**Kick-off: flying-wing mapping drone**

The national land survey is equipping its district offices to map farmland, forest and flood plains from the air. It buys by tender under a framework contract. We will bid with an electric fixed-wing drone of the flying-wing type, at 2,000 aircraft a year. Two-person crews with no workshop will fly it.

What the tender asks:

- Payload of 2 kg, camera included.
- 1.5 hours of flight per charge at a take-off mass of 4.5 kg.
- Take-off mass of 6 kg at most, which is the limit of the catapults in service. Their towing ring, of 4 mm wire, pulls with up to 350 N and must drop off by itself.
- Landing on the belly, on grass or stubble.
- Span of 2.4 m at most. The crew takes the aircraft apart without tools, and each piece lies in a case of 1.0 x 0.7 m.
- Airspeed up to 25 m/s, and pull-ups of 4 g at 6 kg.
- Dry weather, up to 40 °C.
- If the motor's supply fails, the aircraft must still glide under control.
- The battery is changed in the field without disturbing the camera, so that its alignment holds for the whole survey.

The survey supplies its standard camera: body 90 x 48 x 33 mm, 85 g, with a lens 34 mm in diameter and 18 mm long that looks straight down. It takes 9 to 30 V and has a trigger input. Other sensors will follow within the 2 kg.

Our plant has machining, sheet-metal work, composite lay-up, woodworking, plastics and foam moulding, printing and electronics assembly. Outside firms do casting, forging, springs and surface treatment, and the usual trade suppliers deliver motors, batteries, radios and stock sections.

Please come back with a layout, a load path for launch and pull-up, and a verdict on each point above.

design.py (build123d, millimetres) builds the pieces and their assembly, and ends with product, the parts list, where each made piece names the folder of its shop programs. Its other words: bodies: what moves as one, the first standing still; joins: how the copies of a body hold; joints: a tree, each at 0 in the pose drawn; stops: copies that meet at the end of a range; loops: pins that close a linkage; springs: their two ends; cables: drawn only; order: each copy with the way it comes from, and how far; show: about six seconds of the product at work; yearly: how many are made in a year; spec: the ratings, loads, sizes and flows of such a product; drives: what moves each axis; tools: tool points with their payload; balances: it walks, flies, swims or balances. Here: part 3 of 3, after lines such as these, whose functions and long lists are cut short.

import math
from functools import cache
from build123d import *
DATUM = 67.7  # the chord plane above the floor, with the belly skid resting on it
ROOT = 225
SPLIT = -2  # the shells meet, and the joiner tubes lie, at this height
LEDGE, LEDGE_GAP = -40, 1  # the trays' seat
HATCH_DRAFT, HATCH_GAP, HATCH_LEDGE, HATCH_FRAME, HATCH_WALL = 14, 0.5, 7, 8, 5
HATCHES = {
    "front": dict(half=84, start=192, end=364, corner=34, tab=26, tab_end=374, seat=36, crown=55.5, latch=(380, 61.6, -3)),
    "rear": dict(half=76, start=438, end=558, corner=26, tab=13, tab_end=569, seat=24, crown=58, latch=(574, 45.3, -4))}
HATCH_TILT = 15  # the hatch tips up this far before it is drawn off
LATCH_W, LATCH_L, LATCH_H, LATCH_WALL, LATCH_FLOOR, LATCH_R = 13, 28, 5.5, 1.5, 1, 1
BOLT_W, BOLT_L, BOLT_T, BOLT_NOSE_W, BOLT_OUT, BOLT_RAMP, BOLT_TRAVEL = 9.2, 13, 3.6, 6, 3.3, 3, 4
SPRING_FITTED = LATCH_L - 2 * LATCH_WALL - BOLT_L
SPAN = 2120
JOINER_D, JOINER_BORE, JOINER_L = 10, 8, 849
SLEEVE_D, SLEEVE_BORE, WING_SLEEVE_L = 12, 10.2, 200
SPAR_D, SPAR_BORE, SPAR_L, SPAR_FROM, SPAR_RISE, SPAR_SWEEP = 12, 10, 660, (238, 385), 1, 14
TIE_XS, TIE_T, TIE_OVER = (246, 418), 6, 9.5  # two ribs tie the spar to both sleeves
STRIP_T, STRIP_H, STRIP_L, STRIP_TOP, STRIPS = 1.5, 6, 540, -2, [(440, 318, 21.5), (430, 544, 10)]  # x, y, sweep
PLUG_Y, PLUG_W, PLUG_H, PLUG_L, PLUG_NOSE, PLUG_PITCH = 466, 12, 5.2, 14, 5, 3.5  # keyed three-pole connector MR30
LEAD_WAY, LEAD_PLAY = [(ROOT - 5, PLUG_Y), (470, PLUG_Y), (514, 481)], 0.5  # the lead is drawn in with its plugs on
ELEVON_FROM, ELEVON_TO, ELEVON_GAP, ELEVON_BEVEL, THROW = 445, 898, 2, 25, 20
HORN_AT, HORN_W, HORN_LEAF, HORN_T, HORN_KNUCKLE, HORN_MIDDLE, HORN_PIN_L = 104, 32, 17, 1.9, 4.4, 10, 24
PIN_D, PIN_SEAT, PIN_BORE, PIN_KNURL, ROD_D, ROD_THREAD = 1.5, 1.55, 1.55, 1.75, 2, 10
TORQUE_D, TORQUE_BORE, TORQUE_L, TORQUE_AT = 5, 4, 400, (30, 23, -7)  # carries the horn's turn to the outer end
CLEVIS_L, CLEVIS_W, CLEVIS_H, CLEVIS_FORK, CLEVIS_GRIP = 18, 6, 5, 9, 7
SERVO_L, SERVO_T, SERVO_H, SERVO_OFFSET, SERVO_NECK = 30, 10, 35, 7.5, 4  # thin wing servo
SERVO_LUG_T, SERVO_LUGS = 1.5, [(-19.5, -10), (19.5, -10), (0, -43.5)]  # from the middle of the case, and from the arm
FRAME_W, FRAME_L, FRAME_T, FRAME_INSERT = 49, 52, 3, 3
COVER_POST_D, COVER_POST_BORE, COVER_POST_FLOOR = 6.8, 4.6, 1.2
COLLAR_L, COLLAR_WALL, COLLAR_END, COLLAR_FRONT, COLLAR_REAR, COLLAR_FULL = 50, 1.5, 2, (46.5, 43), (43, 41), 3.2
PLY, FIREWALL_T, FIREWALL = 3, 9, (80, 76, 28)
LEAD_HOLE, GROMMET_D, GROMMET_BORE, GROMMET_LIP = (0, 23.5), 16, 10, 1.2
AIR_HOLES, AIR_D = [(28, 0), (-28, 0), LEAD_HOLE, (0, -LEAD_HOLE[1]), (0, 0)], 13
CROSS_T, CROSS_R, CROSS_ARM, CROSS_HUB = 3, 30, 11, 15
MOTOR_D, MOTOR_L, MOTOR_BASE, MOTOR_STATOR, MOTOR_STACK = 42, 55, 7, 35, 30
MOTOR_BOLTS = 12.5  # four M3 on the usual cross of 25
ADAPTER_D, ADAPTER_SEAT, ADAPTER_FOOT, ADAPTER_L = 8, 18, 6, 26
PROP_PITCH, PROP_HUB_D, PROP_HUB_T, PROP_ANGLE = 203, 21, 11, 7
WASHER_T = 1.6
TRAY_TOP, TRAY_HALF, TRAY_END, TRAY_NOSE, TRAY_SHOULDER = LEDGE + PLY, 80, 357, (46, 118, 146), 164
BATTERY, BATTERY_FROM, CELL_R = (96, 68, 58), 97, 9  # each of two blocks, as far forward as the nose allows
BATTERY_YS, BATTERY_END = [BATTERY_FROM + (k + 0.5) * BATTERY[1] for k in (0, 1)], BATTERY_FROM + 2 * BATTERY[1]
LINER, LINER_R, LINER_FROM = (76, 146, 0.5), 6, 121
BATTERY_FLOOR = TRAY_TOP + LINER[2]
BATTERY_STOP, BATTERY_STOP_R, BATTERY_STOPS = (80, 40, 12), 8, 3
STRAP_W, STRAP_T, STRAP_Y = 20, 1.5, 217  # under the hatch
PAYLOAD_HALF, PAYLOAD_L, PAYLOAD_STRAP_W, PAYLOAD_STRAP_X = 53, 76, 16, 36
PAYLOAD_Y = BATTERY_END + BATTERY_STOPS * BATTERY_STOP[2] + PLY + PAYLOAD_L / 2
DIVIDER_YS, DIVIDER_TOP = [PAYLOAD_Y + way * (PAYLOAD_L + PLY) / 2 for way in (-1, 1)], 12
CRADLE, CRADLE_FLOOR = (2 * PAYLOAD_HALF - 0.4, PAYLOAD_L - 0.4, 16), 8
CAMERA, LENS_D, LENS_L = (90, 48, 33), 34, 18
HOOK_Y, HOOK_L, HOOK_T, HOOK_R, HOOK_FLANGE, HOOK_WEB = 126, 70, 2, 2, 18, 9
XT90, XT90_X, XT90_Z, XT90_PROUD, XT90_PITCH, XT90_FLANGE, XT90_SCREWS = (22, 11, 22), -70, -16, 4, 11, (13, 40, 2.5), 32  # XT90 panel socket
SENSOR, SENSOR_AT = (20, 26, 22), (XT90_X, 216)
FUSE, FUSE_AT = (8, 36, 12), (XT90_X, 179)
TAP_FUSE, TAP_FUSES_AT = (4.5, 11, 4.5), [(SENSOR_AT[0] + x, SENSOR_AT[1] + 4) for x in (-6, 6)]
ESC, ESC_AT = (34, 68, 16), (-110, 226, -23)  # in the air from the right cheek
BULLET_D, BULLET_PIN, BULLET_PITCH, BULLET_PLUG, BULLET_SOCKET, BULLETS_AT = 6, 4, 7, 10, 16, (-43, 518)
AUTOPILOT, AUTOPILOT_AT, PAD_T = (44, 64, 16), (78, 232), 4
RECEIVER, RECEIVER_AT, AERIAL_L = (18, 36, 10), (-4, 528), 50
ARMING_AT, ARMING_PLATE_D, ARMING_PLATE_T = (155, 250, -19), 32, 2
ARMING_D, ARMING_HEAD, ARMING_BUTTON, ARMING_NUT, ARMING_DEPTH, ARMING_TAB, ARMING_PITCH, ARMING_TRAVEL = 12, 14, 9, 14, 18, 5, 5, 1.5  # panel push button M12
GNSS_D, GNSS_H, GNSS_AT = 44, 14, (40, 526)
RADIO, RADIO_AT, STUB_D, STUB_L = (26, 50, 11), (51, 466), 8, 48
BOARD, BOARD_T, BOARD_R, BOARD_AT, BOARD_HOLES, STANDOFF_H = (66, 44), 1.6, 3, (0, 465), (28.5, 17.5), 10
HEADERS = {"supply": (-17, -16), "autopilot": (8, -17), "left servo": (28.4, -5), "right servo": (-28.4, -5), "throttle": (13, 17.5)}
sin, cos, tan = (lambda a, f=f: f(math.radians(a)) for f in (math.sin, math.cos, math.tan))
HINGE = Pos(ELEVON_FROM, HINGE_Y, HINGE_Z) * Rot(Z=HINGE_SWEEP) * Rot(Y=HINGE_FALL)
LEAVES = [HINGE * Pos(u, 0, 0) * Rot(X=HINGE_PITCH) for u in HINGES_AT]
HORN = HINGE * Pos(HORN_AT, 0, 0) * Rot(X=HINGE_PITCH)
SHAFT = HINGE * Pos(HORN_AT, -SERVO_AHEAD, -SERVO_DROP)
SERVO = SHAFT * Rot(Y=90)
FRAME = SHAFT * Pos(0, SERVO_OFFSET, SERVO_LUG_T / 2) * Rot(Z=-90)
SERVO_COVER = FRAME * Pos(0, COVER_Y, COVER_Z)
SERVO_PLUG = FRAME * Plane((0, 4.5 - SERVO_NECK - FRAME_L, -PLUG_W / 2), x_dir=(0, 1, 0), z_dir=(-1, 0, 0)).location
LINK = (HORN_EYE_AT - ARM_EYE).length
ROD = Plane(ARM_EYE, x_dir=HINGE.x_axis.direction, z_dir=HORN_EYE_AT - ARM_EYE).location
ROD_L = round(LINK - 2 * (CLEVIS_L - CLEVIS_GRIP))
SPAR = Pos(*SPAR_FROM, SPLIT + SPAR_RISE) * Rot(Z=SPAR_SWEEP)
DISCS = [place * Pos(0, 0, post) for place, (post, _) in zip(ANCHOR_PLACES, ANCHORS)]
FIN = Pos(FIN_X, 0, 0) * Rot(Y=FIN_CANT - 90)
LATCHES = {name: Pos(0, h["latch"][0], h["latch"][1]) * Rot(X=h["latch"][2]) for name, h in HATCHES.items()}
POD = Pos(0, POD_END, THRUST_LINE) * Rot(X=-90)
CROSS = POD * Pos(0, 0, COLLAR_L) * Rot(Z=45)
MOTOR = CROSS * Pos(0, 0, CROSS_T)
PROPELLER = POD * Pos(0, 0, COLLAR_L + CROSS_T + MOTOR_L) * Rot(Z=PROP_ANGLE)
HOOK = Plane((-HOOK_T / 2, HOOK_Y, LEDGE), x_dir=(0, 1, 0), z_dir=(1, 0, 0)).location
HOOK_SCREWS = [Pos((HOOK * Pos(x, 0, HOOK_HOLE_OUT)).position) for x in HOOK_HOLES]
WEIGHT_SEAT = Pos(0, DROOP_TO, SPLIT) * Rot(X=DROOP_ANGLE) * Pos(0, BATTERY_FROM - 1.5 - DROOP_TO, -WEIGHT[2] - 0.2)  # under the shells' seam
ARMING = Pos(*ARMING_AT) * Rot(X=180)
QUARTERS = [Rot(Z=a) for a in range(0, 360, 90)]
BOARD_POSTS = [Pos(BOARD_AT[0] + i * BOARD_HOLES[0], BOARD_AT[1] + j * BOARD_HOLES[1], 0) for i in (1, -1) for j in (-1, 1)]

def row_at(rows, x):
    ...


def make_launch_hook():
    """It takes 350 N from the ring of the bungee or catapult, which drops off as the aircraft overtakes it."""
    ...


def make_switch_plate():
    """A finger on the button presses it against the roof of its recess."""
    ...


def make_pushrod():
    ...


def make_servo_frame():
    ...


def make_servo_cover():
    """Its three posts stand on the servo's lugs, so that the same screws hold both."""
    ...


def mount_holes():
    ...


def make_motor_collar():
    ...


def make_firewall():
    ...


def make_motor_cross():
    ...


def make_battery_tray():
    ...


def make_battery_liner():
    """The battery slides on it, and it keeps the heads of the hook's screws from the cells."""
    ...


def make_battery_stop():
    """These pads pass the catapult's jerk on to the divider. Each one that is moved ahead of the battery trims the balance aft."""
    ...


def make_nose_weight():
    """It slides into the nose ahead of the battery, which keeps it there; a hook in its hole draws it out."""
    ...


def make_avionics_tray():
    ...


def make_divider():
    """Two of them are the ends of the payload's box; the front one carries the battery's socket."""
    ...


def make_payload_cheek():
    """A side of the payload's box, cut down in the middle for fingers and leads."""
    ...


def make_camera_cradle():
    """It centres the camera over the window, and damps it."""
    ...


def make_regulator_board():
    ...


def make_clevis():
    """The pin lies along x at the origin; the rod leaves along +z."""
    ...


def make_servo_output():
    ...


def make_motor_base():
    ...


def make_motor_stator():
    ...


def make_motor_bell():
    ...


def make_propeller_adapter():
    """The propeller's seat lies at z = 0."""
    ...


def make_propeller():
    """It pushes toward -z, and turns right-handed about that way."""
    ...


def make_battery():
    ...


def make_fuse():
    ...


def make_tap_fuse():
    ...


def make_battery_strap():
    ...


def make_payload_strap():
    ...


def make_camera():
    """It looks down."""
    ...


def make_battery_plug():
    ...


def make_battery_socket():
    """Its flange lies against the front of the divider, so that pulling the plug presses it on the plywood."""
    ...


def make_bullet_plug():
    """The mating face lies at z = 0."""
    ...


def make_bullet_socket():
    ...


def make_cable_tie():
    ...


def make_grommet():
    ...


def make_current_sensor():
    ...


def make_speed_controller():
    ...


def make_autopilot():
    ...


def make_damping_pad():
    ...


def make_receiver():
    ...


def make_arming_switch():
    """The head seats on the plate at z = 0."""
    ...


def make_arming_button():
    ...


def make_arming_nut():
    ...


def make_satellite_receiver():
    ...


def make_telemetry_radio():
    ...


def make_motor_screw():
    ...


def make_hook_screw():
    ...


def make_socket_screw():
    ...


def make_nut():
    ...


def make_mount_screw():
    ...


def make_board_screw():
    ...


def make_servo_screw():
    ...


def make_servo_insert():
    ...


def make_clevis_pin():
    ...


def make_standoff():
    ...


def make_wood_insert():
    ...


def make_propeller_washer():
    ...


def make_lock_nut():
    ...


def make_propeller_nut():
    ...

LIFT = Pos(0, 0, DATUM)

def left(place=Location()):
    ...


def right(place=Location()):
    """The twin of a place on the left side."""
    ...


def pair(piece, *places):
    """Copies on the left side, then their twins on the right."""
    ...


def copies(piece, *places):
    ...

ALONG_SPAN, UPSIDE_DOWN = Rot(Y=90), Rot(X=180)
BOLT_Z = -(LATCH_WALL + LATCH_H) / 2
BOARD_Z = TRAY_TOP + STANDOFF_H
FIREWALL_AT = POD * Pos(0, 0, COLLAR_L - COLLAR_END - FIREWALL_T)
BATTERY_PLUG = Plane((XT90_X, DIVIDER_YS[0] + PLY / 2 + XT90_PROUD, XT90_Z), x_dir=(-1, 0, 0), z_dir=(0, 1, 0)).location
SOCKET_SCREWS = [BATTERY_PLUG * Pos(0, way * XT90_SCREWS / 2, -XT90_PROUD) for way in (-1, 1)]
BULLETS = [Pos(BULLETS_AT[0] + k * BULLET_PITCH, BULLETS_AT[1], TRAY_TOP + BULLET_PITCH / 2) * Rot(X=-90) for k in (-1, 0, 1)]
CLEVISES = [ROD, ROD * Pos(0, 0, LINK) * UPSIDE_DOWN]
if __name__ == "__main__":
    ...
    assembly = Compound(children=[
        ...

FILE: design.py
        *pair(make_servo_output(), SERVO * Rot(Z=90)),  # Servo output
        *pair(make_servo_frame(), FRAME),  # Servo frame
        *pair(make_servo_insert(), *[FRAME * Pos(x, y, 0) * UPSIDE_DOWN for x, y in SERVO_LUGS]),  # Servo insert
        *pair(make_servo_screw(), *[FRAME * Pos(x, y, -SERVO_LUG_T - COVER_POST_FLOOR) * UPSIDE_DOWN for x, y in SERVO_LUGS]),  # Servo screw, nylon patch
        *pair(make_servo_cover(), SERVO_COVER),  # Servo cover
        *pair(make_pushrod(), ROD * Pos(0, 0, (LINK - ROD_L) / 2)),  # Pushrod
        *pair(make_clevis(), *CLEVISES),  # Clevis
        *pair(make_lock_nut(), *[p * Pos(0, 0, CLEVIS_L) for p in CLEVISES]),  # Lock nut
        *pair(Pos(-CLEVIS_W / 2, 0, 0) * ALONG_SPAN * make_clevis_pin(), *CLEVISES),  # Clevis pin
        LIFT * POD * make_motor_collar(),  # Motor collar-1
        LIFT * FIREWALL_AT * make_firewall(),  # Firewall-1
        LIFT * POD * Pos(*LEAD_HOLE, COLLAR_L - COLLAR_END) * make_grommet(),  # Grommet-1
        *copies(make_wood_insert(), *[FIREWALL_AT * Pos(x, y, 0) * UPSIDE_DOWN for x, y in mount_holes()]),  # Wood insert
        LIFT * CROSS * make_motor_cross(),  # Motor cross-1
        *copies(make_mount_screw(), *[MOTOR * turn * Pos(CROSS_R, 0, 0) for turn in QUARTERS]),  # Mount screw, thread lock
        *copies(make_motor_screw(), *[CROSS * turn * Pos(MOTOR_BOLTS, 0, 0) * UPSIDE_DOWN for turn in QUARTERS]),  # Motor screw, thread lock
        LIFT * MOTOR * make_motor_base(),  # Motor base-1
        LIFT * MOTOR * make_motor_stator(),  # Motor stator-1
        LIFT * MOTOR * make_motor_bell(),  # Motor bell-1
        LIFT * PROPELLER * make_propeller_adapter(),  # Propeller adapter-1
        LIFT * PROPELLER * make_propeller(),  # Propeller-1
        LIFT * PROPELLER * Pos(0, 0, PROP_HUB_T) * make_propeller_washer(),  # Propeller washer-1
        LIFT * PROPELLER * Pos(0, 0, PROP_HUB_T + WASHER_T) * make_propeller_nut(),  # Propeller nut-1
        LIFT * Pos(0, 0, LEDGE) * make_battery_tray(),  # Battery tray-1
        LIFT * Pos(0, 0, LEDGE) * make_avionics_tray(),  # Avionics tray-1
        LIFT * HOOK * make_launch_hook(),  # Launch hook-1
        *copies(make_hook_screw(), *[p * Pos(0, 0, PLY) for p in HOOK_SCREWS]),  # Hook screw
        *copies(make_divider(), *[Pos(0, y + PLY / 2, 0) * Rot(X=90) for y in DIVIDER_YS]),  # Divider
        *copies(make_payload_cheek(), *[Plane.YZ.offset(x).location * Pos(PAYLOAD_Y, 0) for x in (PAYLOAD_HALF, -PAYLOAD_HALF - PLY)]),  # Payload cheek
        LIFT * Pos(0, PAYLOAD_Y, TRAY_TOP) * make_camera_cradle(),  # Camera cradle-1
        LIFT * Pos(0, PAYLOAD_Y, TRAY_TOP + CRADLE_FLOOR) * make_camera(),  # Camera-1
        *pair(make_payload_strap(), Pos(PAYLOAD_STRAP_X, PAYLOAD_Y, TRAY_TOP) * Rot(Z=90)),  # Payload strap
        LIFT * WEIGHT_SEAT * make_nose_weight(),  # Nose weight-1
        LIFT * Pos(0, LINER_FROM + LINER[1] / 2, TRAY_TOP) * make_battery_liner(),  # Battery liner-1
        *copies(make_battery(), *[Pos(0, y, BATTERY_FLOOR) for y in BATTERY_YS]),  # Battery
        *copies(make_battery_stop(), *[Pos(0, BATTERY_END + k * BATTERY_STOP[2], BATTERY_FLOOR + BATTERY_STOP[1] / 2) * Rot(X=-90) for k in range(BATTERY_STOPS)]),  # Battery stop
        LIFT * Pos(0, STRAP_Y, TRAY_TOP) * make_battery_strap(),  # Battery strap-1
        LIFT * BATTERY_PLUG * make_battery_plug(),  # Battery plug-1
        LIFT * BATTERY_PLUG * make_battery_socket(),  # Battery socket-1
        *copies(make_socket_screw(), *SOCKET_SCREWS),  # Socket screw
        *copies(make_nut(), *[p * Pos(0, 0, -HOOK_T) * UPSIDE_DOWN for p in HOOK_SCREWS], *[p * Pos(0, 0, -PLY - XT90_FLANGE[2]) * UPSIDE_DOWN for p in SOCKET_SCREWS]),  # Nut
        LIFT * Pos(*SENSOR_AT, TRAY_TOP) * make_current_sensor(),  # Current sensor-1
        *copies(make_tap_fuse(), *[Pos(x, y, TRAY_TOP + SENSOR[2]) for x, y in TAP_FUSES_AT]),  # Tap fuse
        LIFT * Pos(*FUSE_AT, TRAY_TOP) * make_fuse(),  # Fuse-1
        LIFT * Pos(*ESC_AT) * make_speed_controller(),  # Speed controller-1
        LIFT * BULLETS[1] * make_bullet_socket(),  # Bullet socket-1
        *copies(make_bullet_plug(), *BULLETS),  # Bullet plug
        LIFT * Pos(BULLETS_AT[0], BULLETS_AT[1] - BULLET_SOCKET / 2, TRAY_TOP) * make_cable_tie(),  # Cable tie-1
        LIFT * Pos(*AUTOPILOT_AT, TRAY_TOP) * make_damping_pad(),  # Damping pad-1
        LIFT * Pos(*AUTOPILOT_AT, TRAY_TOP + PAD_T) * make_autopilot(),  # Autopilot-1
        LIFT * Pos(*RECEIVER_AT, TRAY_TOP) * make_receiver(),  # Receiver-1
        LIFT * ARMING * Pos(0, 0, -ARMING_PLATE_T) * make_switch_plate(),  # Switch plate-1
        LIFT * ARMING * make_arming_switch(),  # Arming switch-1
        LIFT * ARMING * make_arming_button(),  # Arming button-1
        LIFT * ARMING * make_arming_nut(),  # Arming nut-1
        LIFT * Pos(*GNSS_AT, TRAY_TOP) * make_satellite_receiver(),  # Satellite receiver-1
        LIFT * Pos(*RADIO_AT, TRAY_TOP) * make_telemetry_radio(),  # Telemetry radio-1
        LIFT * Pos(*BOARD_AT, BOARD_Z) * make_regulator_board(),  # Regulator board-1
        *copies(make_standoff(), *[p * Pos(0, 0, TRAY_TOP) for p in BOARD_POSTS]),  # Standoff
        *copies(make_board_screw(), *[p * q for q in (Pos(0, 0, LEDGE) * UPSIDE_DOWN, Pos(0, 0, BOARD_Z + BOARD_T)) for p in BOARD_POSTS]),  # Board screw, thread lock
    ])


# ---------------------------------------------------------------- product

def at(*point):
    """A point of the airframe, in the product's frame."""
    return list(Vector(*point) + Vector(0, 0, DATUM))


def made(folder, material, finish, **more):
    return {"folder": folder, "material": material, "finish": finish, **more}


def bought(name, material, finish, grams, **more):
    return {"bought": name, "material": material, "finish": finish, "grams": grams, **more}


def thread(male, d, pitch, start, end):
    return {"male": male, "d": d, "pitch": pitch, "from": list(start), "to": list(end)}


def put(*names, way=None, travel=40, **more):
    return {"put": list(names), **({"from": list(way), "travel": travel} if way is not None else {}), **more}


def nth(piece, side, count=1, which=None):
    """The copies of a piece on one side (0 left, 1 right), where each side has count of them."""
    return [f"{piece}-{side * count + k + 1}" for k in (range(count) if which is None else which)]


def course(leave, points, arrive):
    """The points of a lead, each with the way that it runs there."""
    spots = [Vector(*p) for p in points]
    ways = [Vector(*leave), *((b - a).normalized() + (c - b).normalized() for a, b, c in zip(spots, spots[1:], spots[2:])), Vector(*arrive)]
    return [(p, w.normalized()) for p, w in zip(spots, ways)]


def cable(d, colour, leave, points, arrive, side=1):
    """A lead through points of the airframe, with its ways at both ends; side -1 gives its twin on the right."""
    flip = lambda v: Vector(side * v.X, v.Y, v.Z)
    return {"d": d, "finish": f"{colour} rubber", "through": [["frame", at(flip(p)), list(flip(w))] for p, w in course(leave, points, arrive)]}


def lead(colours, across, leave, points, arrive, pins=(0, 0), side=1):
    """Thin cores side by side; they fan out to the pitch of the pins at each end."""
    across = Vector(*across)
    pitches = [max(pitch, CORE + 0.1) for pitch in (pins[0], *[0] * (len(points) - 2), pins[1])]
    steps = [(p, (across - w * across.dot(w)).normalized() * pitch) for (p, w), pitch in zip(course(leave, points, arrive), pitches)]
    return [cable(CORE, colour, leave, [p + step * (k - (len(colours) - 1) / 2) for p, step in steps], arrive, side) for k, colour in enumerate(colours)]


def header(name):
    """A connector's place on top of the regulator board."""
    return BOARD_AT[0] + HEADERS[name][0], BOARD_AT[1] + HEADERS[name][1], BOARD_Z + BOARD_T


WHITE, BLACK = "#e4eaf4 plastic", "black plastic"
SIDES = [(0, "Left", left), (1, "Right", right)]
MOTOR_NAME = "brushless outrunner motor 4255, 550 KV, 22.2 V, 80 A, sensorless, with propeller adapter M8"
SERVO_NAME = "thin wing servo 30 x 10 x 35, metal gears, potentiometer, 6 V, 0.7 N m, with arm"
ARMING_NAME = "panel push button 12 mm, momentary, flush, 2 A"
HINGE_NAME = "pinned nylon hinge 20 x 28"
UP, DOWN, AFT, AHEAD = (0, 0, 1), (0, 0, -1), (0, 1, 0), (0, -1, 0)

pieces = {
    **{name: made(name.lower().replace(" ", "_"), "foam", WHITE) for name in ("Lower shell", "Upper shell", "Front hatch", "Rear hatch", "Camera cradle", "Battery stop")},

    **{f"{side} {name}": made(f"{side} {name}".lower().replace(" ", "_"), material, finish) for _, side, _ in SIDES for name, material, finish in (
        ("wing", "foam", WHITE), ("spar cover", "foam", WHITE), ("elevon", "foam", WHITE), ("fin", "foam", WHITE),
        ("guard", "PC", BLACK), ("body rib", "ASA", BLACK), ("wing rib", "ASA", BLACK))},
    **{name: made(name.lower().replace(" ", "_"), material, finish) for name, material, finish in (
        ("Nose cap", "PC", BLACK), ("Belly skid", "PC", BLACK), ("Battery liner", "PC", BLACK), ("Motor collar", "PA6-GF30", BLACK),
        ("Fin foot", "ASA", BLACK), ("Hard point", "ASA", BLACK), ("Front anchor", "PA6-GF30", BLACK), ("Rear anchor", "PA6-GF30", BLACK),
        ("Latch case", "ASA", BLACK), ("Latch floor", "ASA", BLACK), ("Latch bolt", "acetal (POM)", BLACK), ("Latch keeper", "ASA", BLACK),
        ("Latch spring", "stainless steel 304", "stainless steel"), ("Horn", "PA6", WHITE), ("Horn leaf", "PA6", WHITE), ("Back plate", "PA6", WHITE),
        ("Servo frame", "ASA", BLACK), ("Servo cover", "ASA", WHITE), ("Motor cross", "aluminium 6061-T6", "black anodised"), ("Regulator board", "FR4", "green plastic"),
        ("Launch hook", "stainless steel 304", "stainless steel"), ("Nose weight", "mild steel S235", "zinc steel"), ("Camera window", "acrylic", "clear"), ("Switch plate", "ASA", WHITE),
        *[(name, "plywood", "plywood") for name in ("Hatch tongue", "Tie rib", "Firewall", "Battery tray", "Avionics tray", "Divider", "Payload cheek")])},
    "Pushrod": made("pushrod", "stainless steel 304", "stainless steel",
                    threads=[thread(True, ROD_D, 0.4, (0, 0, 0), (0, 0, ROD_THREAD)), thread(True, ROD_D, 0.4, (0, 0, ROD_L), (0, 0, ROD_L - ROD_THREAD))]),
    # The carbon tubes and strips are pultruded, but for the torque tubes.
    "Joiner": bought(f"carbon tube {JOINER_D} x {JOINER_BORE}, {JOINER_L} long", "carbon fibre", BLACK, 37),
    "Body sleeve": bought(f"carbon tube {SLEEVE_D} x {SLEEVE_BORE}, {2 * ROOT} long", "carbon fibre", BLACK, 22),
    "Wing sleeve": bought(f"carbon tube {SLEEVE_D} x {SLEEVE_BORE}, {WING_SLEEVE_L} long", "carbon fibre", BLACK, 10),
    "Spar": bought(f"carbon tube {SPAR_D} x {SPAR_BORE}, {SPAR_L} long", "carbon fibre", BLACK, 35),
    "Torque tube": bought(f"carbon tube {TORQUE_D} x {TORQUE_BORE}, {TORQUE_L} long, wrapped at 45 degrees", "carbon fibre", BLACK, 4.4),
    "Stiffening strip": bought(f"carbon strip {STRIP_T} x {STRIP_H}, {STRIP_L} long", "carbon fibre", BLACK, 7.5),
    "Hinge fixed leaf": bought(HINGE_NAME, "PA6", WHITE, 0.4),
    "Hinge moving leaf": bought(HINGE_NAME, "PA6", WHITE, 0.3),
    "Clevis": bought("nylon clevis M2", "PA6", BLACK, 0.5, threads=[thread(False, ROD_D, 0.4, (0, 0, CLEVIS_L), (0, 0, CLEVIS_L - CLEVIS_GRIP - 1))]),
    "Servo case": bought(SERVO_NAME, "aluminium", "black anodised", 25),
    "Servo output": bought(SERVO_NAME, "steel and PA6", BLACK, 2),
    "Motor base": bought(MOTOR_NAME, "aluminium 7075", "black anodised", 45, threads=[
        thread(False, 3, 0.5, (turn * Pos(MOTOR_BOLTS, 0, 0)).position, (turn * Pos(MOTOR_BOLTS, 0, MOTOR_BASE)).position) for turn in QUARTERS]),
    "Motor stator": bought(MOTOR_NAME, "copper on silicon steel", "copper", 135),
    "Motor bell": bought(MOTOR_NAME, "aluminium and steel", "black anodised", 102),
    "Propeller adapter": bought(MOTOR_NAME, "aluminium 7075", "aluminium", 8, threads=[thread(True, ADAPTER_D, 1.25, (0, 0, 9), (0, 0, ADAPTER_L))]),
    "Propeller": bought("propeller 13 x 8, two blades, glass-filled nylon", "PA6-GF30", BLACK, 32),
    "Battery": bought("lithium-ion battery 6S5P, 22.2 V, 16 Ah, 80 A, with protection and thermistor: one of its two blocks", "lithium-ion cells in shrink sleeve", "blue plastic", 750),
    "Battery strap": bought("hook-and-loop strap 20 x 400", "fabric", "black fabric", 7, flexible=True),
    "Payload strap": bought("hook-and-loop strap 16 x 350", "fabric", "black fabric", 4, flexible=True),
    "Camera": bought("survey camera 20 MP with fixed lens, 9 to 30 V, 4 W, with trigger input", "ABS", "dark grey plastic", 85),
    "Fuse": bought("slow strip fuse MIDI 70 A, 32 V, in shrink sleeve", "copper in PA6", "white plastic", 6),
    "Tap fuse": bought("wire-ended fuse 3 A, 32 V, in shrink sleeve", "copper in ceramic", "white plastic", 0.5),
    "Bullet plug": bought("bullet plug 4 mm, 80 A, in shrink sleeve", "gilded brass", BLACK, 1.2),
    "Bullet socket": bought("three bullet sockets 4 mm in one housing, 80 A", "gilded brass in PA6", BLACK, 4),
    "Cable tie": bought("cable tie 2.5 x 100, nylon, 80 N", "PA6", BLACK, 0.3, flexible=True),
    "Grommet": bought(f"grommet for a {AIR_D} mm hole in a {COLLAR_END} mm wall, bore {GROMMET_BORE}", "rubber", "black rubber", 0.5, flexible=True),
    "Battery plug": bought("XT90 plug, 90 A", "PA6", "yellow plastic", 8),
    "Battery socket": bought("XT90 panel socket with flange, 90 A", "PA6", "yellow plastic", 10),
    "Current sensor": bought("power module: current sensor 120 A, 22.2 V, with 5 V 3 A supply", "board in shrink sleeve", BLACK, 24),
    "Speed controller": bought("brushless speed controller 100 A, 22.2 V", "aluminium", "red anodised", 75),
    "Autopilot": bought("autopilot with gyros, accelerometers and barometer, 5 V 2.5 W", "ABS", "dark grey plastic", 55),
    "Damping pad": bought("adhesive damping foam 40 x 60 x 4", "foam", "grey foam", 1.5),
    "Receiver": bought("radio-control receiver 2.4 GHz, 5 V, with two aerials", "ABS", BLACK, 10),
    "Arming switch": bought(ARMING_NAME, "stainless steel 304", "stainless steel", 5, threads=[thread(True, ARMING_D, 0.75, (0, 0, 0), (0, 0, -12))]),
    "Arming button": bought(ARMING_NAME, "stainless steel 304", "stainless steel", 0.8),
    "Arming nut": bought(ARMING_NAME, "nickel brass", "nickel", 1.1, threads=[thread(False, ARMING_D, 0.75, (0, 0, -ARMING_PLATE_T), (0, 0, -ARMING_PLATE_T - 3))]),
    "Satellite receiver": bought("satellite receiver with compass, 5 V", "ABS", BLACK, 32),
    "Telemetry radio": bought("telemetry radio 915 MHz, 5 V, with helical antenna", "ABS", BLACK, 26),
    "Wing plug": bought("MR30 plug, three poles, keyed, 15 A", "PA6", "yellow plastic", 1.2),
    "Wing socket": bought("MR30 socket, three poles, keyed, 15 A", "PA6", "yellow plastic", 1.2),
    "Wing lock screw": bought("knurled thumb screw M3 x 8, with collar, head 12 x 7.5", "steel", "blackened steel", 3.6, threads=[thread(True, 3, 0.5, (0, 0, 0), (0, 0, -8))]),
    "Wood insert": bought("self-tapping screw-in sleeve M4, 8 long, flanged", "zinc alloy", "zinc", 0.8,
                          threads=[thread(False, 4, 0.7, (0, 0, -6.8), (0, 0, -1.8)), thread(True, 8, -2.5, (0, 0, 0), (0, 0, -6.8))]),
    "Standoff": bought("hexagon standoff M3 x 10, female-female, 5.5 across flats, aluminium", "aluminium", "aluminium", 0.5, threads=[thread(False, 3, 0.5, (0, 0, 0), (0, 0, STANDOFF_H))]),
    "Insert": {"bought": "INSERT M3x4"},
    "Hard point screw, nylon patch": {"bought": "ISO10642 M3x6", "finish": "blackened steel"},
    "Motor screw, thread lock": {"bought": "ISO10642 M3x8"},
    "Mount screw, thread lock": {"bought": "ISO4762 M4x16", "finish": "blackened steel"},
    "Board screw, thread lock": {"bought": "ISO7045 M3x6"},
    "Hook screw": {"bought": "ISO10642 M3x10"},
    "Socket screw": {"bought": "ISO7045 M3x10"},
    "Nut": {"bought": "ISO10511 M3"},
    "Horn screw": {"bought": "TAPPING 2.2x9.5"},
    "Servo screw, nylon patch": {"bought": "ISO7045 M2x5"},
    "Servo insert": {"bought": "INSERT M2x3"},
    "Horn pin": {"bought": f"ISO2338 {PIN_D}x{HORN_PIN_L}"},
    "Clevis pin": bought(f"headed pin {PIN_D} x {CLEVIS_W}, knurled under the head", "stainless steel", "stainless steel", 0.1),
    "Wing lock washer": {"bought": "DIN137 M3", "finish": "blackened steel"},
    "Lock nut": {"bought": "ISO4032 M2"},
    "Propeller washer": {"bought": "ISO7089 M8"},
    "Propeller nut": {"bought": "ISO7040 M8"},
}

# Unlocked, the wings slide off their joiners; unlatched, the hatches tip up on their tongues and come off. All count as frame
bodies = {"frame": ["Lower shell-1"], "propeller": ["Motor bell-1", "Propeller adapter-1", "Propeller-1", "Propeller washer-1", "Propeller nut-1"], "arming button": ["Arming button-1"]}
joints = [{"name": "propeller", "type": "hinge", "on": "frame", "moves": "propeller", "at": at(MOTOR.position), "axis": list(AHEAD)},
          {"name": "arming button", "type": "slide", "on": "frame", "moves": "arming button", "at": at(*ARMING_AT), "axis": list(UP), "range": [0, ARMING_TRAVEL]}]
drives = [{"joint": "propeller", "by": ["Motor stator-1", "Motor bell-1"], "rated": 1.0, "peak": 1.4, "speed": 60000}]
loops, stops, springs = [], [], []
glued = [("Upper shell-1", "Lower shell-1"), ("Nose cap-1", "Upper shell-1"), ("Nose cap-1", "Lower shell-1"), ("Belly skid-1", "Lower shell-1"),
         ("Motor collar-1", "Upper shell-1"), ("Motor collar-1", "Lower shell-1"), ("Firewall-1", "Motor collar-1"),
         *[(f"Body sleeve-{k}", shell) for k in (1, 2) for shell in ("Upper shell-1", "Lower shell-1")],
         *[(f"{name}-1", "Lower shell-1") for name in ("Battery tray", "Avionics tray", "Camera window", "Switch plate")],
         *[(name, "Battery tray-1") for name in ("Battery liner-1", *nth("Divider", 0, 2), *nth("Payload cheek", 0, 2))],
         *[(cheek, divider) for cheek in nth("Payload cheek", 0, 2) for divider in nth("Divider", 0, 2)]]
stop_pads = nth("Battery stop", 0, BATTERY_STOPS)
taped = [
    ("Speed controller-1", "Lower shell-1"), *[(f"{name}-1", "Avionics tray-1") for name in ("Satellite receiver", "Receiver", "Telemetry radio")],
    *[(f"{name}-1", "Battery tray-1") for name in ("Damping pad", "Current sensor", "Fuse", "Camera cradle")], ("Autopilot-1", "Damping pad-1"),
    *[(name, "Current sensor-1") for name in nth("Tap fuse", 0, 2)], *zip(stop_pads, [*stop_pads[1:], "Divider-1"])]
plugged = [
    ("Battery plug-1", "Battery socket-1"), *[(name, "Bullet socket-1") for name in nth("Bullet plug", 0, 3)]]
melted_in = []
pressed = []
tied = [
    ("Battery strap-1", "Battery-2"), *[(name, "Camera-1") for name in nth("Payload strap", 0, 2)], ("Cable tie-1", "Bullet socket-1")]
wing_groups, wing_steps, hatch_groups, hatch_steps = [], [], [], []

for i, Side, place in SIDES:
    side, out = Side.lower(), (1 - 2 * i, 0, 0)
    one = lambda piece: nth(piece, i)[0]
    wing, cover, elevon, rib, body_rib, fin = (f"{Side} {name}-1" for name in ("wing", "spar cover", "elevon", "wing rib", "body rib", "fin"))
    sleeves, anchors, discs, inserts = nth("Wing sleeve", i, 2), [one("Front anchor"), one("Rear anchor")], nth("Hard point", i, 2), nth("Insert", i, 3)
    ties = nth("Tie rib", i, len(TIE_XS))
    fixed, moving = nth("Hinge fixed leaf", i, len(LEAVES)), nth("Hinge moving leaf", i, len(LEAVES))
    plates, clevises, nuts, pins, plugs, sockets = (nth(piece, i, 2) for piece in ("Back plate", "Clevis", "Lock nut", "Clevis pin", "Wing plug", "Wing socket"))
    across, normal = place(HINGE).x_axis.direction, place(HORN).z_axis.direction
    outboard = across * out[0]
    bodies[f"{side} elevon"] = [elevon, one("Torque tube"), one("Horn"), plates[1], *nth("Horn screw", i, 4, (2, 3)), *moving]
    bodies[f"{side} servo arm"] = [one("Servo output")]
    bodies[f"{side} pushrod"] = [one("Pushrod"), *clevises, *nuts, *pins]
    hinge = lambda name, on, frame, **more: {"name": name, "type": "hinge", "on": on, "moves": name, "at": list(place(frame).position), "axis": list(across), **more}
    joints += [hinge(f"{side} elevon", "frame", HORN, range=[-THROW, THROW]), hinge(f"{side} servo arm", "frame", SHAFT), hinge(f"{side} pushrod", f"{side} servo arm", ROD)]
    loops.append({"between": [f"{side} pushrod", f"{side} elevon"], "at": list(place(CLEVISES[1]).position), "axis": list(across)})
    # The servo turns its arm; the ratings are those at the elevon, behind the link.
    drives.append({"joint": f"{side} elevon", "by": [one("Servo case"), one("Servo output")], "rated": 0.2, "peak": 0.6, "speed": 400})
    glued += [(name, wing) for name in (cover, rib, f"{Side} guard-1", one("Spar"), *ties, one("Servo frame"), one("Horn leaf"), *sleeves, *discs, *fixed, *nth("Stiffening strip", i, 2))]
    glued += [*zip(anchors, sleeves), *[(name, elevon) for name in (*moving, one("Horn"), one("Torque tube"))], (one("Horn pin"), one("Horn leaf")), (plugs[0], rib), (sockets[0], body_rib),
              (sockets[1], one("Servo frame")), *[(name, tie) for tie in ties for name in (*sleeves, one("Spar"))],
              (body_rib, "Upper shell-1"), (body_rib, "Lower shell-1"), (fin, "Upper shell-1"), (one("Fin foot"), fin), (one("Fin foot"), "Upper shell-1"),
              *[(name, rib) for name in sleeves], *[(f"Body sleeve-{k}", body_rib) for k in (1, 2)]]
    melted_in += [*zip(inserts, [*anchors, rib]), *[(name, one("Servo frame")) for name in nth("Servo insert", i, 3)]]
    pressed += zip(pins, clevises)
    plugged.append((plugs[1], sockets[1]))
    normals = [place(p).z_axis.direction for p in DISCS]
    rod_way = place(ROD).z_axis.direction
    wing_groups += [
        *[{"group": f"{side} socket {k + 1}", "steps": [put(anchors[k]), put(inserts[k], way=normals[k], travel=10), put(sleeves[k], way=(-out[0], 0, 0), travel=60)]} for k in (0, 1)],
        {"group": f"{side} spars", "steps": [
            put(ties[1]), *[put(f"@{side} socket {k + 1}", way=(-out[0], 0, 0), travel=20) for k in (0, 1)], put(ties[0], way=(-out[0], 0, 0)),
            put(one("Spar"), way=place(SPAR * ALONG_SPAN).z_axis.direction, travel=220)]},
        {"group": f"{side} root", "steps": [put(rib), put(inserts[2], way=UP, travel=20)]},
        {"group": f"{side} elevon", "steps": [put(elevon), put(one("Torque tube"), way=DOWN, travel=15)]},
        {"group": f"{side} servo frame", "steps": [put(one("Servo frame")), put(*nth("Servo insert", i, 3), way=DOWN, travel=10), put(sockets[1], way=DOWN, travel=10)]},
        {"group": f"{side} horn", "steps": [put(one("Horn leaf")), put(one("Horn"), way=place(HORN).y_axis.direction, travel=20), put(one("Horn pin"), way=outboard)]},
        {"group": f"{side} link", "steps": [put(one("Pushrod")), *[put(name, way=rod_way * (2 * k - 1), travel=15) for k in (0, 1) for name in (nuts[k], clevises[k])]]},
        {"group": f"{side} wing", "steps": [
            put(wing), put(*nth("Stiffening strip", i, 2), way=DOWN), put(f"@{side} spars", way=DOWN, travel=60), put(cover, way=DOWN), put(f"@{side} root", way=(-out[0], 0, 0)),
            put(plugs[0], way=(-out[0], 0, 0), travel=25),  # its lead is pushed through the duct first
            *[put(name, way=normals[k], travel=15) for k in (0, 1) for name in (discs[k], nth("Hard point screw, nylon patch", i, 2)[k])],
            put(f"@{side} servo frame", way=DOWN), put(one("Servo case"), one("Servo output"), way=DOWN, travel=50),
            put(plugs[1], path=[list(place(SERVO_PLUG).z_axis.direction * 6), [0, 0, -30]]), put(one("Servo cover"), way=DOWN),
            put(*nth("Servo screw, nylon patch", i, 3), way=DOWN, travel=25), put(f"{Side} guard-1", way=AHEAD, travel=70),
            put(f"@{side} elevon", way=AFT, travel=90), *[put(a, b, way=normal, travel=15) for a, b in zip(fixed, moving)], put(f"@{side} horn", way=normal, travel=20),
            put(*plates, way=-normal, travel=25), put(*nth("Horn screw", i, 4), way=normal, travel=15),
            put(f"@{side} link", way=UP, travel=20), put(*pins, way=across, travel=15)]},
        {"group": f"{side} body rib", "steps": [put(body_rib), put(sockets[0], way=out)]},
        {"group": f"{side} fin", "steps": [put(fin), put(one("Fin foot"), way=place(FIN).z_axis.direction, travel=30)]}]
    wing_steps += [put(f"@{side} wing", way=out, travel=JOINER_L / 2 - ROOT + 20), *[put(one(name), way=UP, travel=20) for name in ("Wing lock washer", "Wing lock screw")]]

for k, (name, h) in enumerate(HATCHES.items(), 1):
    lid, frame = f"{name.title()} hatch-1", LIFT * LATCHES[name]
    tongue, case, floor, bolt, spring, keeper = (f"{piece}-{k}" for piece in ("Hatch tongue", "Latch case", "Latch floor", "Latch bolt", "Latch spring", "Latch keeper"))
    normal, pivot = frame.z_axis.direction, at(0, h["start"] - (h["crown"] - h["seat"]) * tan(HATCH_DRAFT), h["crown"])
    bodies[f"{name} latch"] = [bolt]
    joints.append({"name": f"{name} latch", "type": "slide", "on": "frame", "moves": f"{name} latch", "at": list((frame * Pos(0, -LATCH_WALL, BOLT_Z)).position),
                   "axis": list(-frame.y_axis.direction), "range": [0, BOLT_TRAVEL]})
    stops += [{"joint": f"{name} latch", "at": end, "between": [bolt, case]} for end in (0, BOLT_TRAVEL)]
    seats = [list((frame * Pos(0, LATCH_WALL - LATCH_L + y, BOLT_Z)).position) for y in (0, SPRING_FITTED)]
    springs.append({"copy": spring, "from": ["frame", seats[0]], "to": [f"{name} latch", seats[1]]})
    glued += [(tongue, lid), (floor, lid), (floor, case), (keeper, "Upper shell-1")]
    hatch_groups += [
        {"group": f"{name} bolt", "steps": [put(bolt), put(spring, way=-frame.y_axis.direction, travel=15)]},
        {"group": f"{name} latch", "steps": [put(case), put(f"@{name} bolt", way=-normal, travel=15), put(floor, way=-normal, travel=10)]},
        {"group": f"{name} hatch", "steps": [put(lid), put(tongue, way=DOWN, travel=10), put(f"@{name} latch", way=normal, travel=15)]}]
    # The keeper is glued in over the bolt of the shut hatch, which sets its height.
    hatch_steps += [put(f"@{name} hatch", turn={"at": pivot, "axis": [1, 0, 0], "angle": HATCH_TILT}, path=[[0, 14, 3], [0, 0, 70]]), put(keeper, way=normal, travel=20)]

order = [
    *wing_groups, *hatch_groups,
    {"group": "avionics", "steps": [
        put("Avionics tray-1"), put("Bullet socket-1", way=UP), put("Cable tie-1", in_place="threaded"),
        put(*nth("Standoff", 0, 4), way=UP), put(*nth("Board screw, thread lock", 0, 4), way=DOWN), put("Regulator board-1", way=UP), put(*nth("Board screw, thread lock", 1, 4), way=UP)]},
    {"group": "mount", "steps": [put("Firewall-1"), put(*nth("Wood insert", 0, 4), way=AHEAD, travel=15)]},
    {"group": "collar", "steps": [put("Motor collar-1"), put("Grommet-1", way=AFT, travel=10), put("@mount", way=AHEAD, travel=60)]},
    {"group": "payload box", "steps": [
        put("Divider-1"), put("Battery socket-1", way=AHEAD, travel=20), put(*nth("Socket screw", 0, 2), way=AFT, travel=15), put("Nut-4", "Nut-5", way=AHEAD, travel=15),
        put(*nth("Payload cheek", 0, 2), way=AFT, travel=10), put("Divider-2", way=AFT, travel=10)]},
    {"group": "front tray", "steps": [
        put("Battery tray-1"), put("Launch hook-1", way=DOWN), put(*nth("Hook screw", 0, 3), way=UP, travel=15), put(*nth("Nut", 0, 3), way=DOWN, travel=25),
        put("Battery liner-1", way=UP), put("@payload box", way=UP)]},
    {"group": "arming", "steps": [put("Switch plate-1"), put("Arming switch-1", "Arming button-1", way=DOWN, travel=30), put("Arming nut-1", way=UP, travel=25)]},
    {"group": "motor", "steps": [put("Motor base-1", "Motor stator-1", "Motor bell-1", "Propeller adapter-1"), put("Motor cross-1", way=AHEAD), put(*nth("Motor screw, thread lock", 0, 4), way=AHEAD)]},
    put("Lower shell-1"), put("@arming", "Camera window-1", way=DOWN), put("@front tray", "@avionics", way=UP, travel=80),
    put("Body sleeve-1", "Body sleeve-2", way=UP), put("Upper shell-1", way=UP, travel=80),
    # The equipment goes in through the hatches, and comes out again the same way.
    put("Speed controller-1", path=[[0, 0, 20], [110, 0, 0], [0, 8, 0], [0, 0, 90]]), put("Fuse-1", path=[[0, 0, 15], [30, 50, 0], [0, 0, 100]]),
    put("Current sensor-1", path=[[0, 0, 5], [20, 0, 0], [0, 0, 100]]), put(*nth("Tap fuse", 0, 2), path=[[0, 0, 5], [20, 0, 0], [0, 0, 100]]),
    *[put(name, path=[[0, 0, 10], [-50, 0, 0], [0, 0, 100]]) for name in ("Damping pad-1", "Autopilot-1")],
    put("Telemetry radio-1", path=[[0, -4, 1], [0, 0, 41], [-20, 20, 0], [0, 0, 50]]), *[put(name, way=UP, travel=100) for name in ("Satellite receiver-1", "Receiver-1")],
    put("@left body rib", way=(1, 0, 0)), put("@right body rib", way=(-1, 0, 0)), put("@left fin", "@right fin", way=UP),
    put("Nose cap-1", way=AHEAD, travel=70), put("Belly skid-1", way=DOWN), put("@collar", way=AFT, travel=50),
    put("@motor", way=AFT), put(*nth("Mount screw, thread lock", 0, 4), way=AFT, travel=90),
    *[put(name, path=[[0, 11, 0], [0, 0, 110]]) for name in nth("Bullet plug", 0, 3)],
    put("Joiner-1", "Joiner-2", way=(1, 0, 0), travel=JOINER_L), *wing_steps,
    *[put(name, way=UP, travel=100) for name in ("Camera cradle-1", "Camera-1")], put(*nth("Payload strap", 0, 2), in_place="threaded"),
    put("Nose weight-1", path=[list(WEIGHT_SEAT.y_axis.direction * 165), [0, 0, 100]]),
    # Each block of the battery is lowered ahead of the payload's box, and slid forward.
    *[put(f"Battery-{k}", path=[[0, BATTERY_YS[1] + BATTERY_STOPS * BATTERY_STOP[2] - 1 - y, 0], [0, 0, 120]]) for k, y in enumerate(BATTERY_YS, 1)],
    *[put(name, way=UP, travel=100) for name in stop_pads[::-1]],
    put("Battery strap-1", in_place="threaded"), put("Battery plug-1", path=[[0, 14, 0], [0, 0, 120]]), *hatch_steps,
    put("Propeller-1", way=AFT), put("Propeller washer-1", way=AFT), put("Propeller nut-1", way=AFT)]

# Rails and leads:
#   22.2 V, 80 A: the battery's two blocks in series, XT90 plug and socket, current sensor (10 AWG). In flight the battery's protection only warns.
#   22.2 V, 58 A, and 80 A in a launch: current sensor, slow fuse, speed controller (10 AWG); three phases from there through bullet plugs to the motor's own leads (4 mm2, in the cooling air).
#   The other rails branch off at the current sensor, ahead of the motor's fuse, so that the aircraft glides under control when that opens:
#   22.2 V, 3 A twice: through one tap fuse to the regulator board, and through the other to the camera.
#   6 V, 3 A: regulator board to both servos, each with its pulse, through a socket and plug at the wing root and another under the servo cover.
#   5 V, 3 A: current sensor to the autopilot, which feeds receiver, satellite receiver and telemetry radio.
#   Signals: autopilot to the camera (trigger and feedback) and to the regulator board (both elevons and throttle), and throttle on to the speed controller.
#   The throttle's plug is a JST PH and the board's others are JST XH, so the supply's lead fits no header but its own.
#   Stop: the arming switch blocks the autopilot's outputs, and the battery plug cuts all drives.
POWER, PHASE, THIN, CORE, XH_PITCH, PH_PITCH = 5.5, 4, 1.6, 1.15, 2.5, 2
# The motor's leads curve through the grommet into the notch of its base, clear of the bell, and the outer two fan out
PHASE_BEND, PHASE_FAN, PHASE_APPROACH, PHASE_DIP = 14, 20, 15, 2.5
PHASE_MIDDLE, PHASE_OUTER = (21.5, 3.5, 76), (25.9, 6.5, 86)  # the bend's start under the thrust line and inside the collar's end, and its turn
SERVO_CORES, DATA_CORES, SUPPLY_CORES = ("orange", "red", "brown"), ("red", "white", "yellow", "black"), ("red", "black")
OUT, IN = (1, 0, 0), (-1, 0, 0)
SENSOR_FRONT, SENSOR_BACK, SENSOR_TOP = SENSOR_AT[1] - SENSOR[1] / 2, SENSOR_AT[1] + SENSOR[1] / 2, TRAY_TOP + SENSOR[2]
AUTOPILOT_BACK, AUTOPILOT_TOP = AUTOPILOT_AT[1] + AUTOPILOT[1] / 2, TRAY_TOP + PAD_T + AUTOPILOT[2]
ESC_FRONT, ESC_BACK, ESC_Z = ESC_AT[1] - ESC[1] / 2, ESC_AT[1] + ESC[1] / 2, ESC_AT[2] + ESC[2] / 2
PLUS_Z, TAP_Z, FLANK, CAMERA_SIDE = TRAY_TOP + FUSE[2] / 2, SENSOR_TOP + TAP_FUSE[2] / 2, BATTERY[0] / 2, CAMERA[0] / 2
xt90 = lambda pole, end: (BATTERY_PLUG * Pos(0, pole * XT90_PITCH / 2, end * XT90[0])).position
cables = [
    cable(POWER, "black", OUT, [(FLANK, 148, 4), *[(72 + 22 * sin(a), 170 - 22 * cos(a), 4) for a in range(0, 181, 30)], (FLANK, 192, 4)], IN),
    cable(POWER, "red", (-1, 1, 0), [(-FLANK, 186, 8), (-60, 220, 15), (-62, 270, 22), *[(-64 - a / 30, 312 + 22 * sin(a), 22 * cos(a)) for a in range(0, 181, 30)], xt90(-1, 1)], AHEAD),
    cable(POWER, "black", (-1, 1, 0), [(-FLANK, 150, 6), (-72, 200, 10), (-104, 262, 10), *[(-89 - 19 * cos(a), 303 + 21 * sin(a), 10 * cos(a)) for a in range(0, 151, 30)], xt90(1, 1)], AHEAD),
    *[cable(POWER, colour, AHEAD, [xt90(pole, -1), (XT90_X, SENSOR_BACK, z)], AHEAD) for colour, pole, z in (("red", -1, PLUS_Z), ("black", 1, PLUS_Z + XT90_PITCH))],
    cable(POWER, "red", AHEAD, [(XT90_X, SENSOR_FRONT, PLUS_Z), (XT90_X, FUSE_AT[1] + FUSE[1] / 2, PLUS_Z)], AHEAD),
    cable(POWER, "red", AHEAD, [(XT90_X, FUSE_AT[1] - FUSE[1] / 2, PLUS_Z), *[(-93 + 23 * cos(a), 161 - 23 * sin(a), PLUS_Z + 19 * sin(0.6 * a)) for a in range(30, 181, 30)], (ESC_AT[0] - 7, ESC_FRONT, ESC_Z)], AFT),
    cable(POWER, "black", AHEAD, [(XT90_X, SENSOR_FRONT, PLUS_Z + XT90_PITCH), *[(-86 + 19 * cos(a), 176 - 19 * sin(a), ESC_Z) for a in range(0, 181, 30)], (ESC_AT[0] + 7, ESC_FRONT, ESC_Z)], AFT)]
TAP_WAYS = [([(-84, 240, -5), (-86, 270, -14), (-86, 310, -27), (-85, 358, -27), (-66, 385, -24), (-30, 420, -12), (-18, 440, -8), header("supply")], OUT, DOWN),
            ([(-60, 240, -9), (-58, 250, -25), (-58, 253, -44), (-38, 266, -50), (40, 272, -50), (60, 284, -48), (62, 294, -32), (59, 302, -11), (CAMERA_SIDE, 304, -8)], (1, -1, 1), IN)]
for (x, y), (way, across, arrive) in zip(TAP_FUSES_AT, TAP_WAYS):
    ground = SENSOR_AT[0] + (x - SENSOR_AT[0]) / 4, y + 4, SENSOR_TOP
    cables.append(cable(THIN, "red", (0, 1, 1), [(x, SENSOR_FRONT + 3, SENSOR_TOP), (x, y - TAP_FUSE[1] / 2, TAP_Z)], AFT))
    for colour, start, leave, k in (("red", (x, y + TAP_FUSE[1] / 2, TAP_Z), (0, 1, 0.3), -0.5), ("black", ground, (0, 1, 1.5), 0.5)):
        cables.append(cable(THIN, colour, leave, [start, *[Vector(*p) + Vector(*across).normalized() * (k * XH_PITCH) for p in way]], arrive))
for colour, k, bullet in zip(("red", "yellow", "black"), (-1, 0, 1), BULLETS):
    x, (r, inside, turn) = k * (PHASE + 0.1) / 2, PHASE_OUTER if k else PHASE_MIDDLE
    run = [(x + k * BULLET_PITCH, y, z) for x, y, z in ((ESC_AT[0], 330, -16), (-100, 395, -19), (-68, 448, -26), (-47, 482, -32))]
    bend = [POD * Pos(x, r, COLLAR_L - inside) * Rot(Z=k * PHASE_FAN) * Pos(0, -PHASE_BEND) * Rot(X=turn * n / 4) * Pos(0, PHASE_BEND) for n in range(5)]
    pod = [p.position for p in (POD * Pos(2 * x, r - PHASE_DIP, 0), POD * Pos(1.2 * x, r - PHASE_DIP, COLLAR_L - inside - PHASE_APPROACH), *bend)]
    cables += [cable(POWER, colour, AFT, [(ESC_AT[0] + k * BULLET_PITCH, ESC_BACK, ESC_Z), *run, (bullet * Pos(0, 0, -BULLET_SOCKET)).position], AFT),
               cable(PHASE, colour, AFT, [(bullet * Pos(0, 0, BULLET_PLUG)).position, (5.5 * k - 35, 565, -31), (5 * k - 8, 625, -28), *pod], bend[-1].z_axis.direction)]
cables += [
    *lead(DATA_CORES, (1, 0, 1), AFT, [(-63, SENSOR_BACK, -25), (-62, 240, -33), (-60, 243, -46), (-38, 256, -50), (40, 262, -50), (62, 276, -49), (66, 284, -36), (69, 280, -15),
                                       (70, 268, -10), (70, 256, AUTOPILOT_TOP)], DOWN),
    *lead(("white", "yellow", "black"), UP, AFT, [(72, AUTOPILOT_BACK, -23), (73, 280, -23), (70, 306, -12), (58, 316, -7), (CAMERA_SIDE, 316, -7)], IN),
    *lead(("orange", "orange", "white", "black"), OUT, AFT, [(86, AUTOPILOT_BACK, -22), (85, 350, -20), (58, 402, -15), (18, 428, -7), (8, 442, -8), header("autopilot")], DOWN, (0, XH_PITCH)),
    *lead(DATA_CORES, OUT, AFT, [(86, AUTOPILOT_BACK, -28), (85, 362, -28), (58, 415, -30), (RADIO_AT[0], RADIO_AT[1] - RADIO[1] / 2, TRAY_TOP + 6)], AFT),
    *lead(("red", "white", "black"), (1, 1, 0), AFT, [(93, AUTOPILOT_BACK, -22), (93, 380, -21), (73, 470, -18), (55, 497, -16), (10, 504, -15), (RECEIVER_AT[0], 516, TRAY_TOP + RECEIVER[2])], DOWN),
    *lead(DATA_CORES, OUT, AFT, [(93, AUTOPILOT_BACK, -28), (93, 380, -28), (73, 486, -29), (GNSS_AT[0] + GNSS_D / 2 * cos(45), GNSS_AT[1] - GNSS_D / 2 * sin(45), TRAY_TOP + 5)], (-1, 1, 0)),
    *lead(SUPPLY_CORES, AFT, UP, [(ARMING * Pos(0, 0, -ARMING_DEPTH - ARMING_TAB)).position, (150, 250, 13), (140, 250, 15), (104, 250, 2), (92, 250, AUTOPILOT_TOP)], DOWN, (ARMING_PITCH, 0)),
    *lead(("white", "black"), (1, 0, 1), (0, 0, 1), [header("throttle"), (2, 481, -9), (-45, 479, -15), (-88, 456, -17), (-121, 410, -14), (-124, 340, -14), (ESC_AT[0] - 13, ESC_BACK, ESC_Z)], AHEAD,
          (PH_PITCH, 0))]
for side in (1, -1):
    cables += lead(SERVO_CORES, AFT, UP, [header("left servo"), (41, 469, -9), (110, 468, -7), (175, PLUG_Y, SPLIT - 1), (ROOT - PLUG_L, PLUG_Y, SPLIT)], OUT, (XH_PITCH, PLUG_PITCH), side)
    along, outward = SERVO_PLUG.z_axis.direction, HINGE.x_axis.direction
    for colour, k in zip(SERVO_CORES, (-1, 0, 1)):
        pitch, in_pocket = k * (CORE + 0.1), lambda x, y, z: (SERVO_PLUG * Pos(x, y, z)).position
        way = [(x, row_at(LEAD_WAY, x)[1] + pitch, SPLIT) for x in (255, 270, 400, 440, 470, 498)] + [in_pocket(-2, -1.6 * pitch - 1.6, -PLUG_L - 5.5 + k / 2)]
        cables += [cable(CORE, colour, OUT, [(ROOT + PLUG_L, PLUG_Y + k * PLUG_PITCH, SPLIT), *way, in_pocket(0, -k * PLUG_PITCH, -PLUG_L)], along, side),
                   cable(CORE, colour, along, [in_pocket(0, -k * PLUG_PITCH, PLUG_L), in_pocket(4.5, -1.5 * pitch - 1, PLUG_L + 5.5),
                                               in_pocket(FRAME_L - SERVO_H - 4.5, -pitch - 2.2, 12)], outward, side)]

product = {
    "name": "Flying-wing mapping drone",
    "yearly": 2000,
    "pieces": pieces,
    "bodies": bodies,
    "joins": [[a, b, how] for how, pairs in (("glue", glued + taped), ("press", pressed + melted_in + plugged), ("tie", tied), ("snap", [("Grommet-1", "Motor collar-1")])) for a, b in pairs],
    "joints": joints,
    "loops": loops,
    "stops": stops,
    "springs": springs,
    "drives": drives,
    # The battery's stop pads go ahead of it to trim a heavy payload. The rated payload includes the camera.
    "tools": [{"on": "Battery tray-1", "at": at(0, PAYLOAD_Y, TRAY_TOP), "payload_kg": 2}],
    "balances": True,  # it flies
    "cables": cables,
    "order": order,
    "show": [
        {"move": {"propeller": 720}, "seconds": 1},
        {"move": {"propeller": 2160, "left elevon": THROW, "right elevon": THROW}, "seconds": 1, "steady": True},
        {"move": {"propeller": 3600, "left elevon": -THROW, "right elevon": -THROW}, "seconds": 1, "steady": True},
        {"move": {"propeller": 5040, "left elevon": THROW, "right elevon": -THROW}, "seconds": 1, "steady": True},
        {"move": {"propeller": 6480, "left elevon": -THROW, "right elevon": THROW}, "seconds": 1, "steady": True},
        {"move": {"propeller": 7200, "left elevon": 0, "right elevon": 0}, "seconds": 1}],
    "spec": {"size": [SPAN, None, None], "grams": 4500, "volts": 22.2, "watts": 220, "run_hours": 1.5},
}
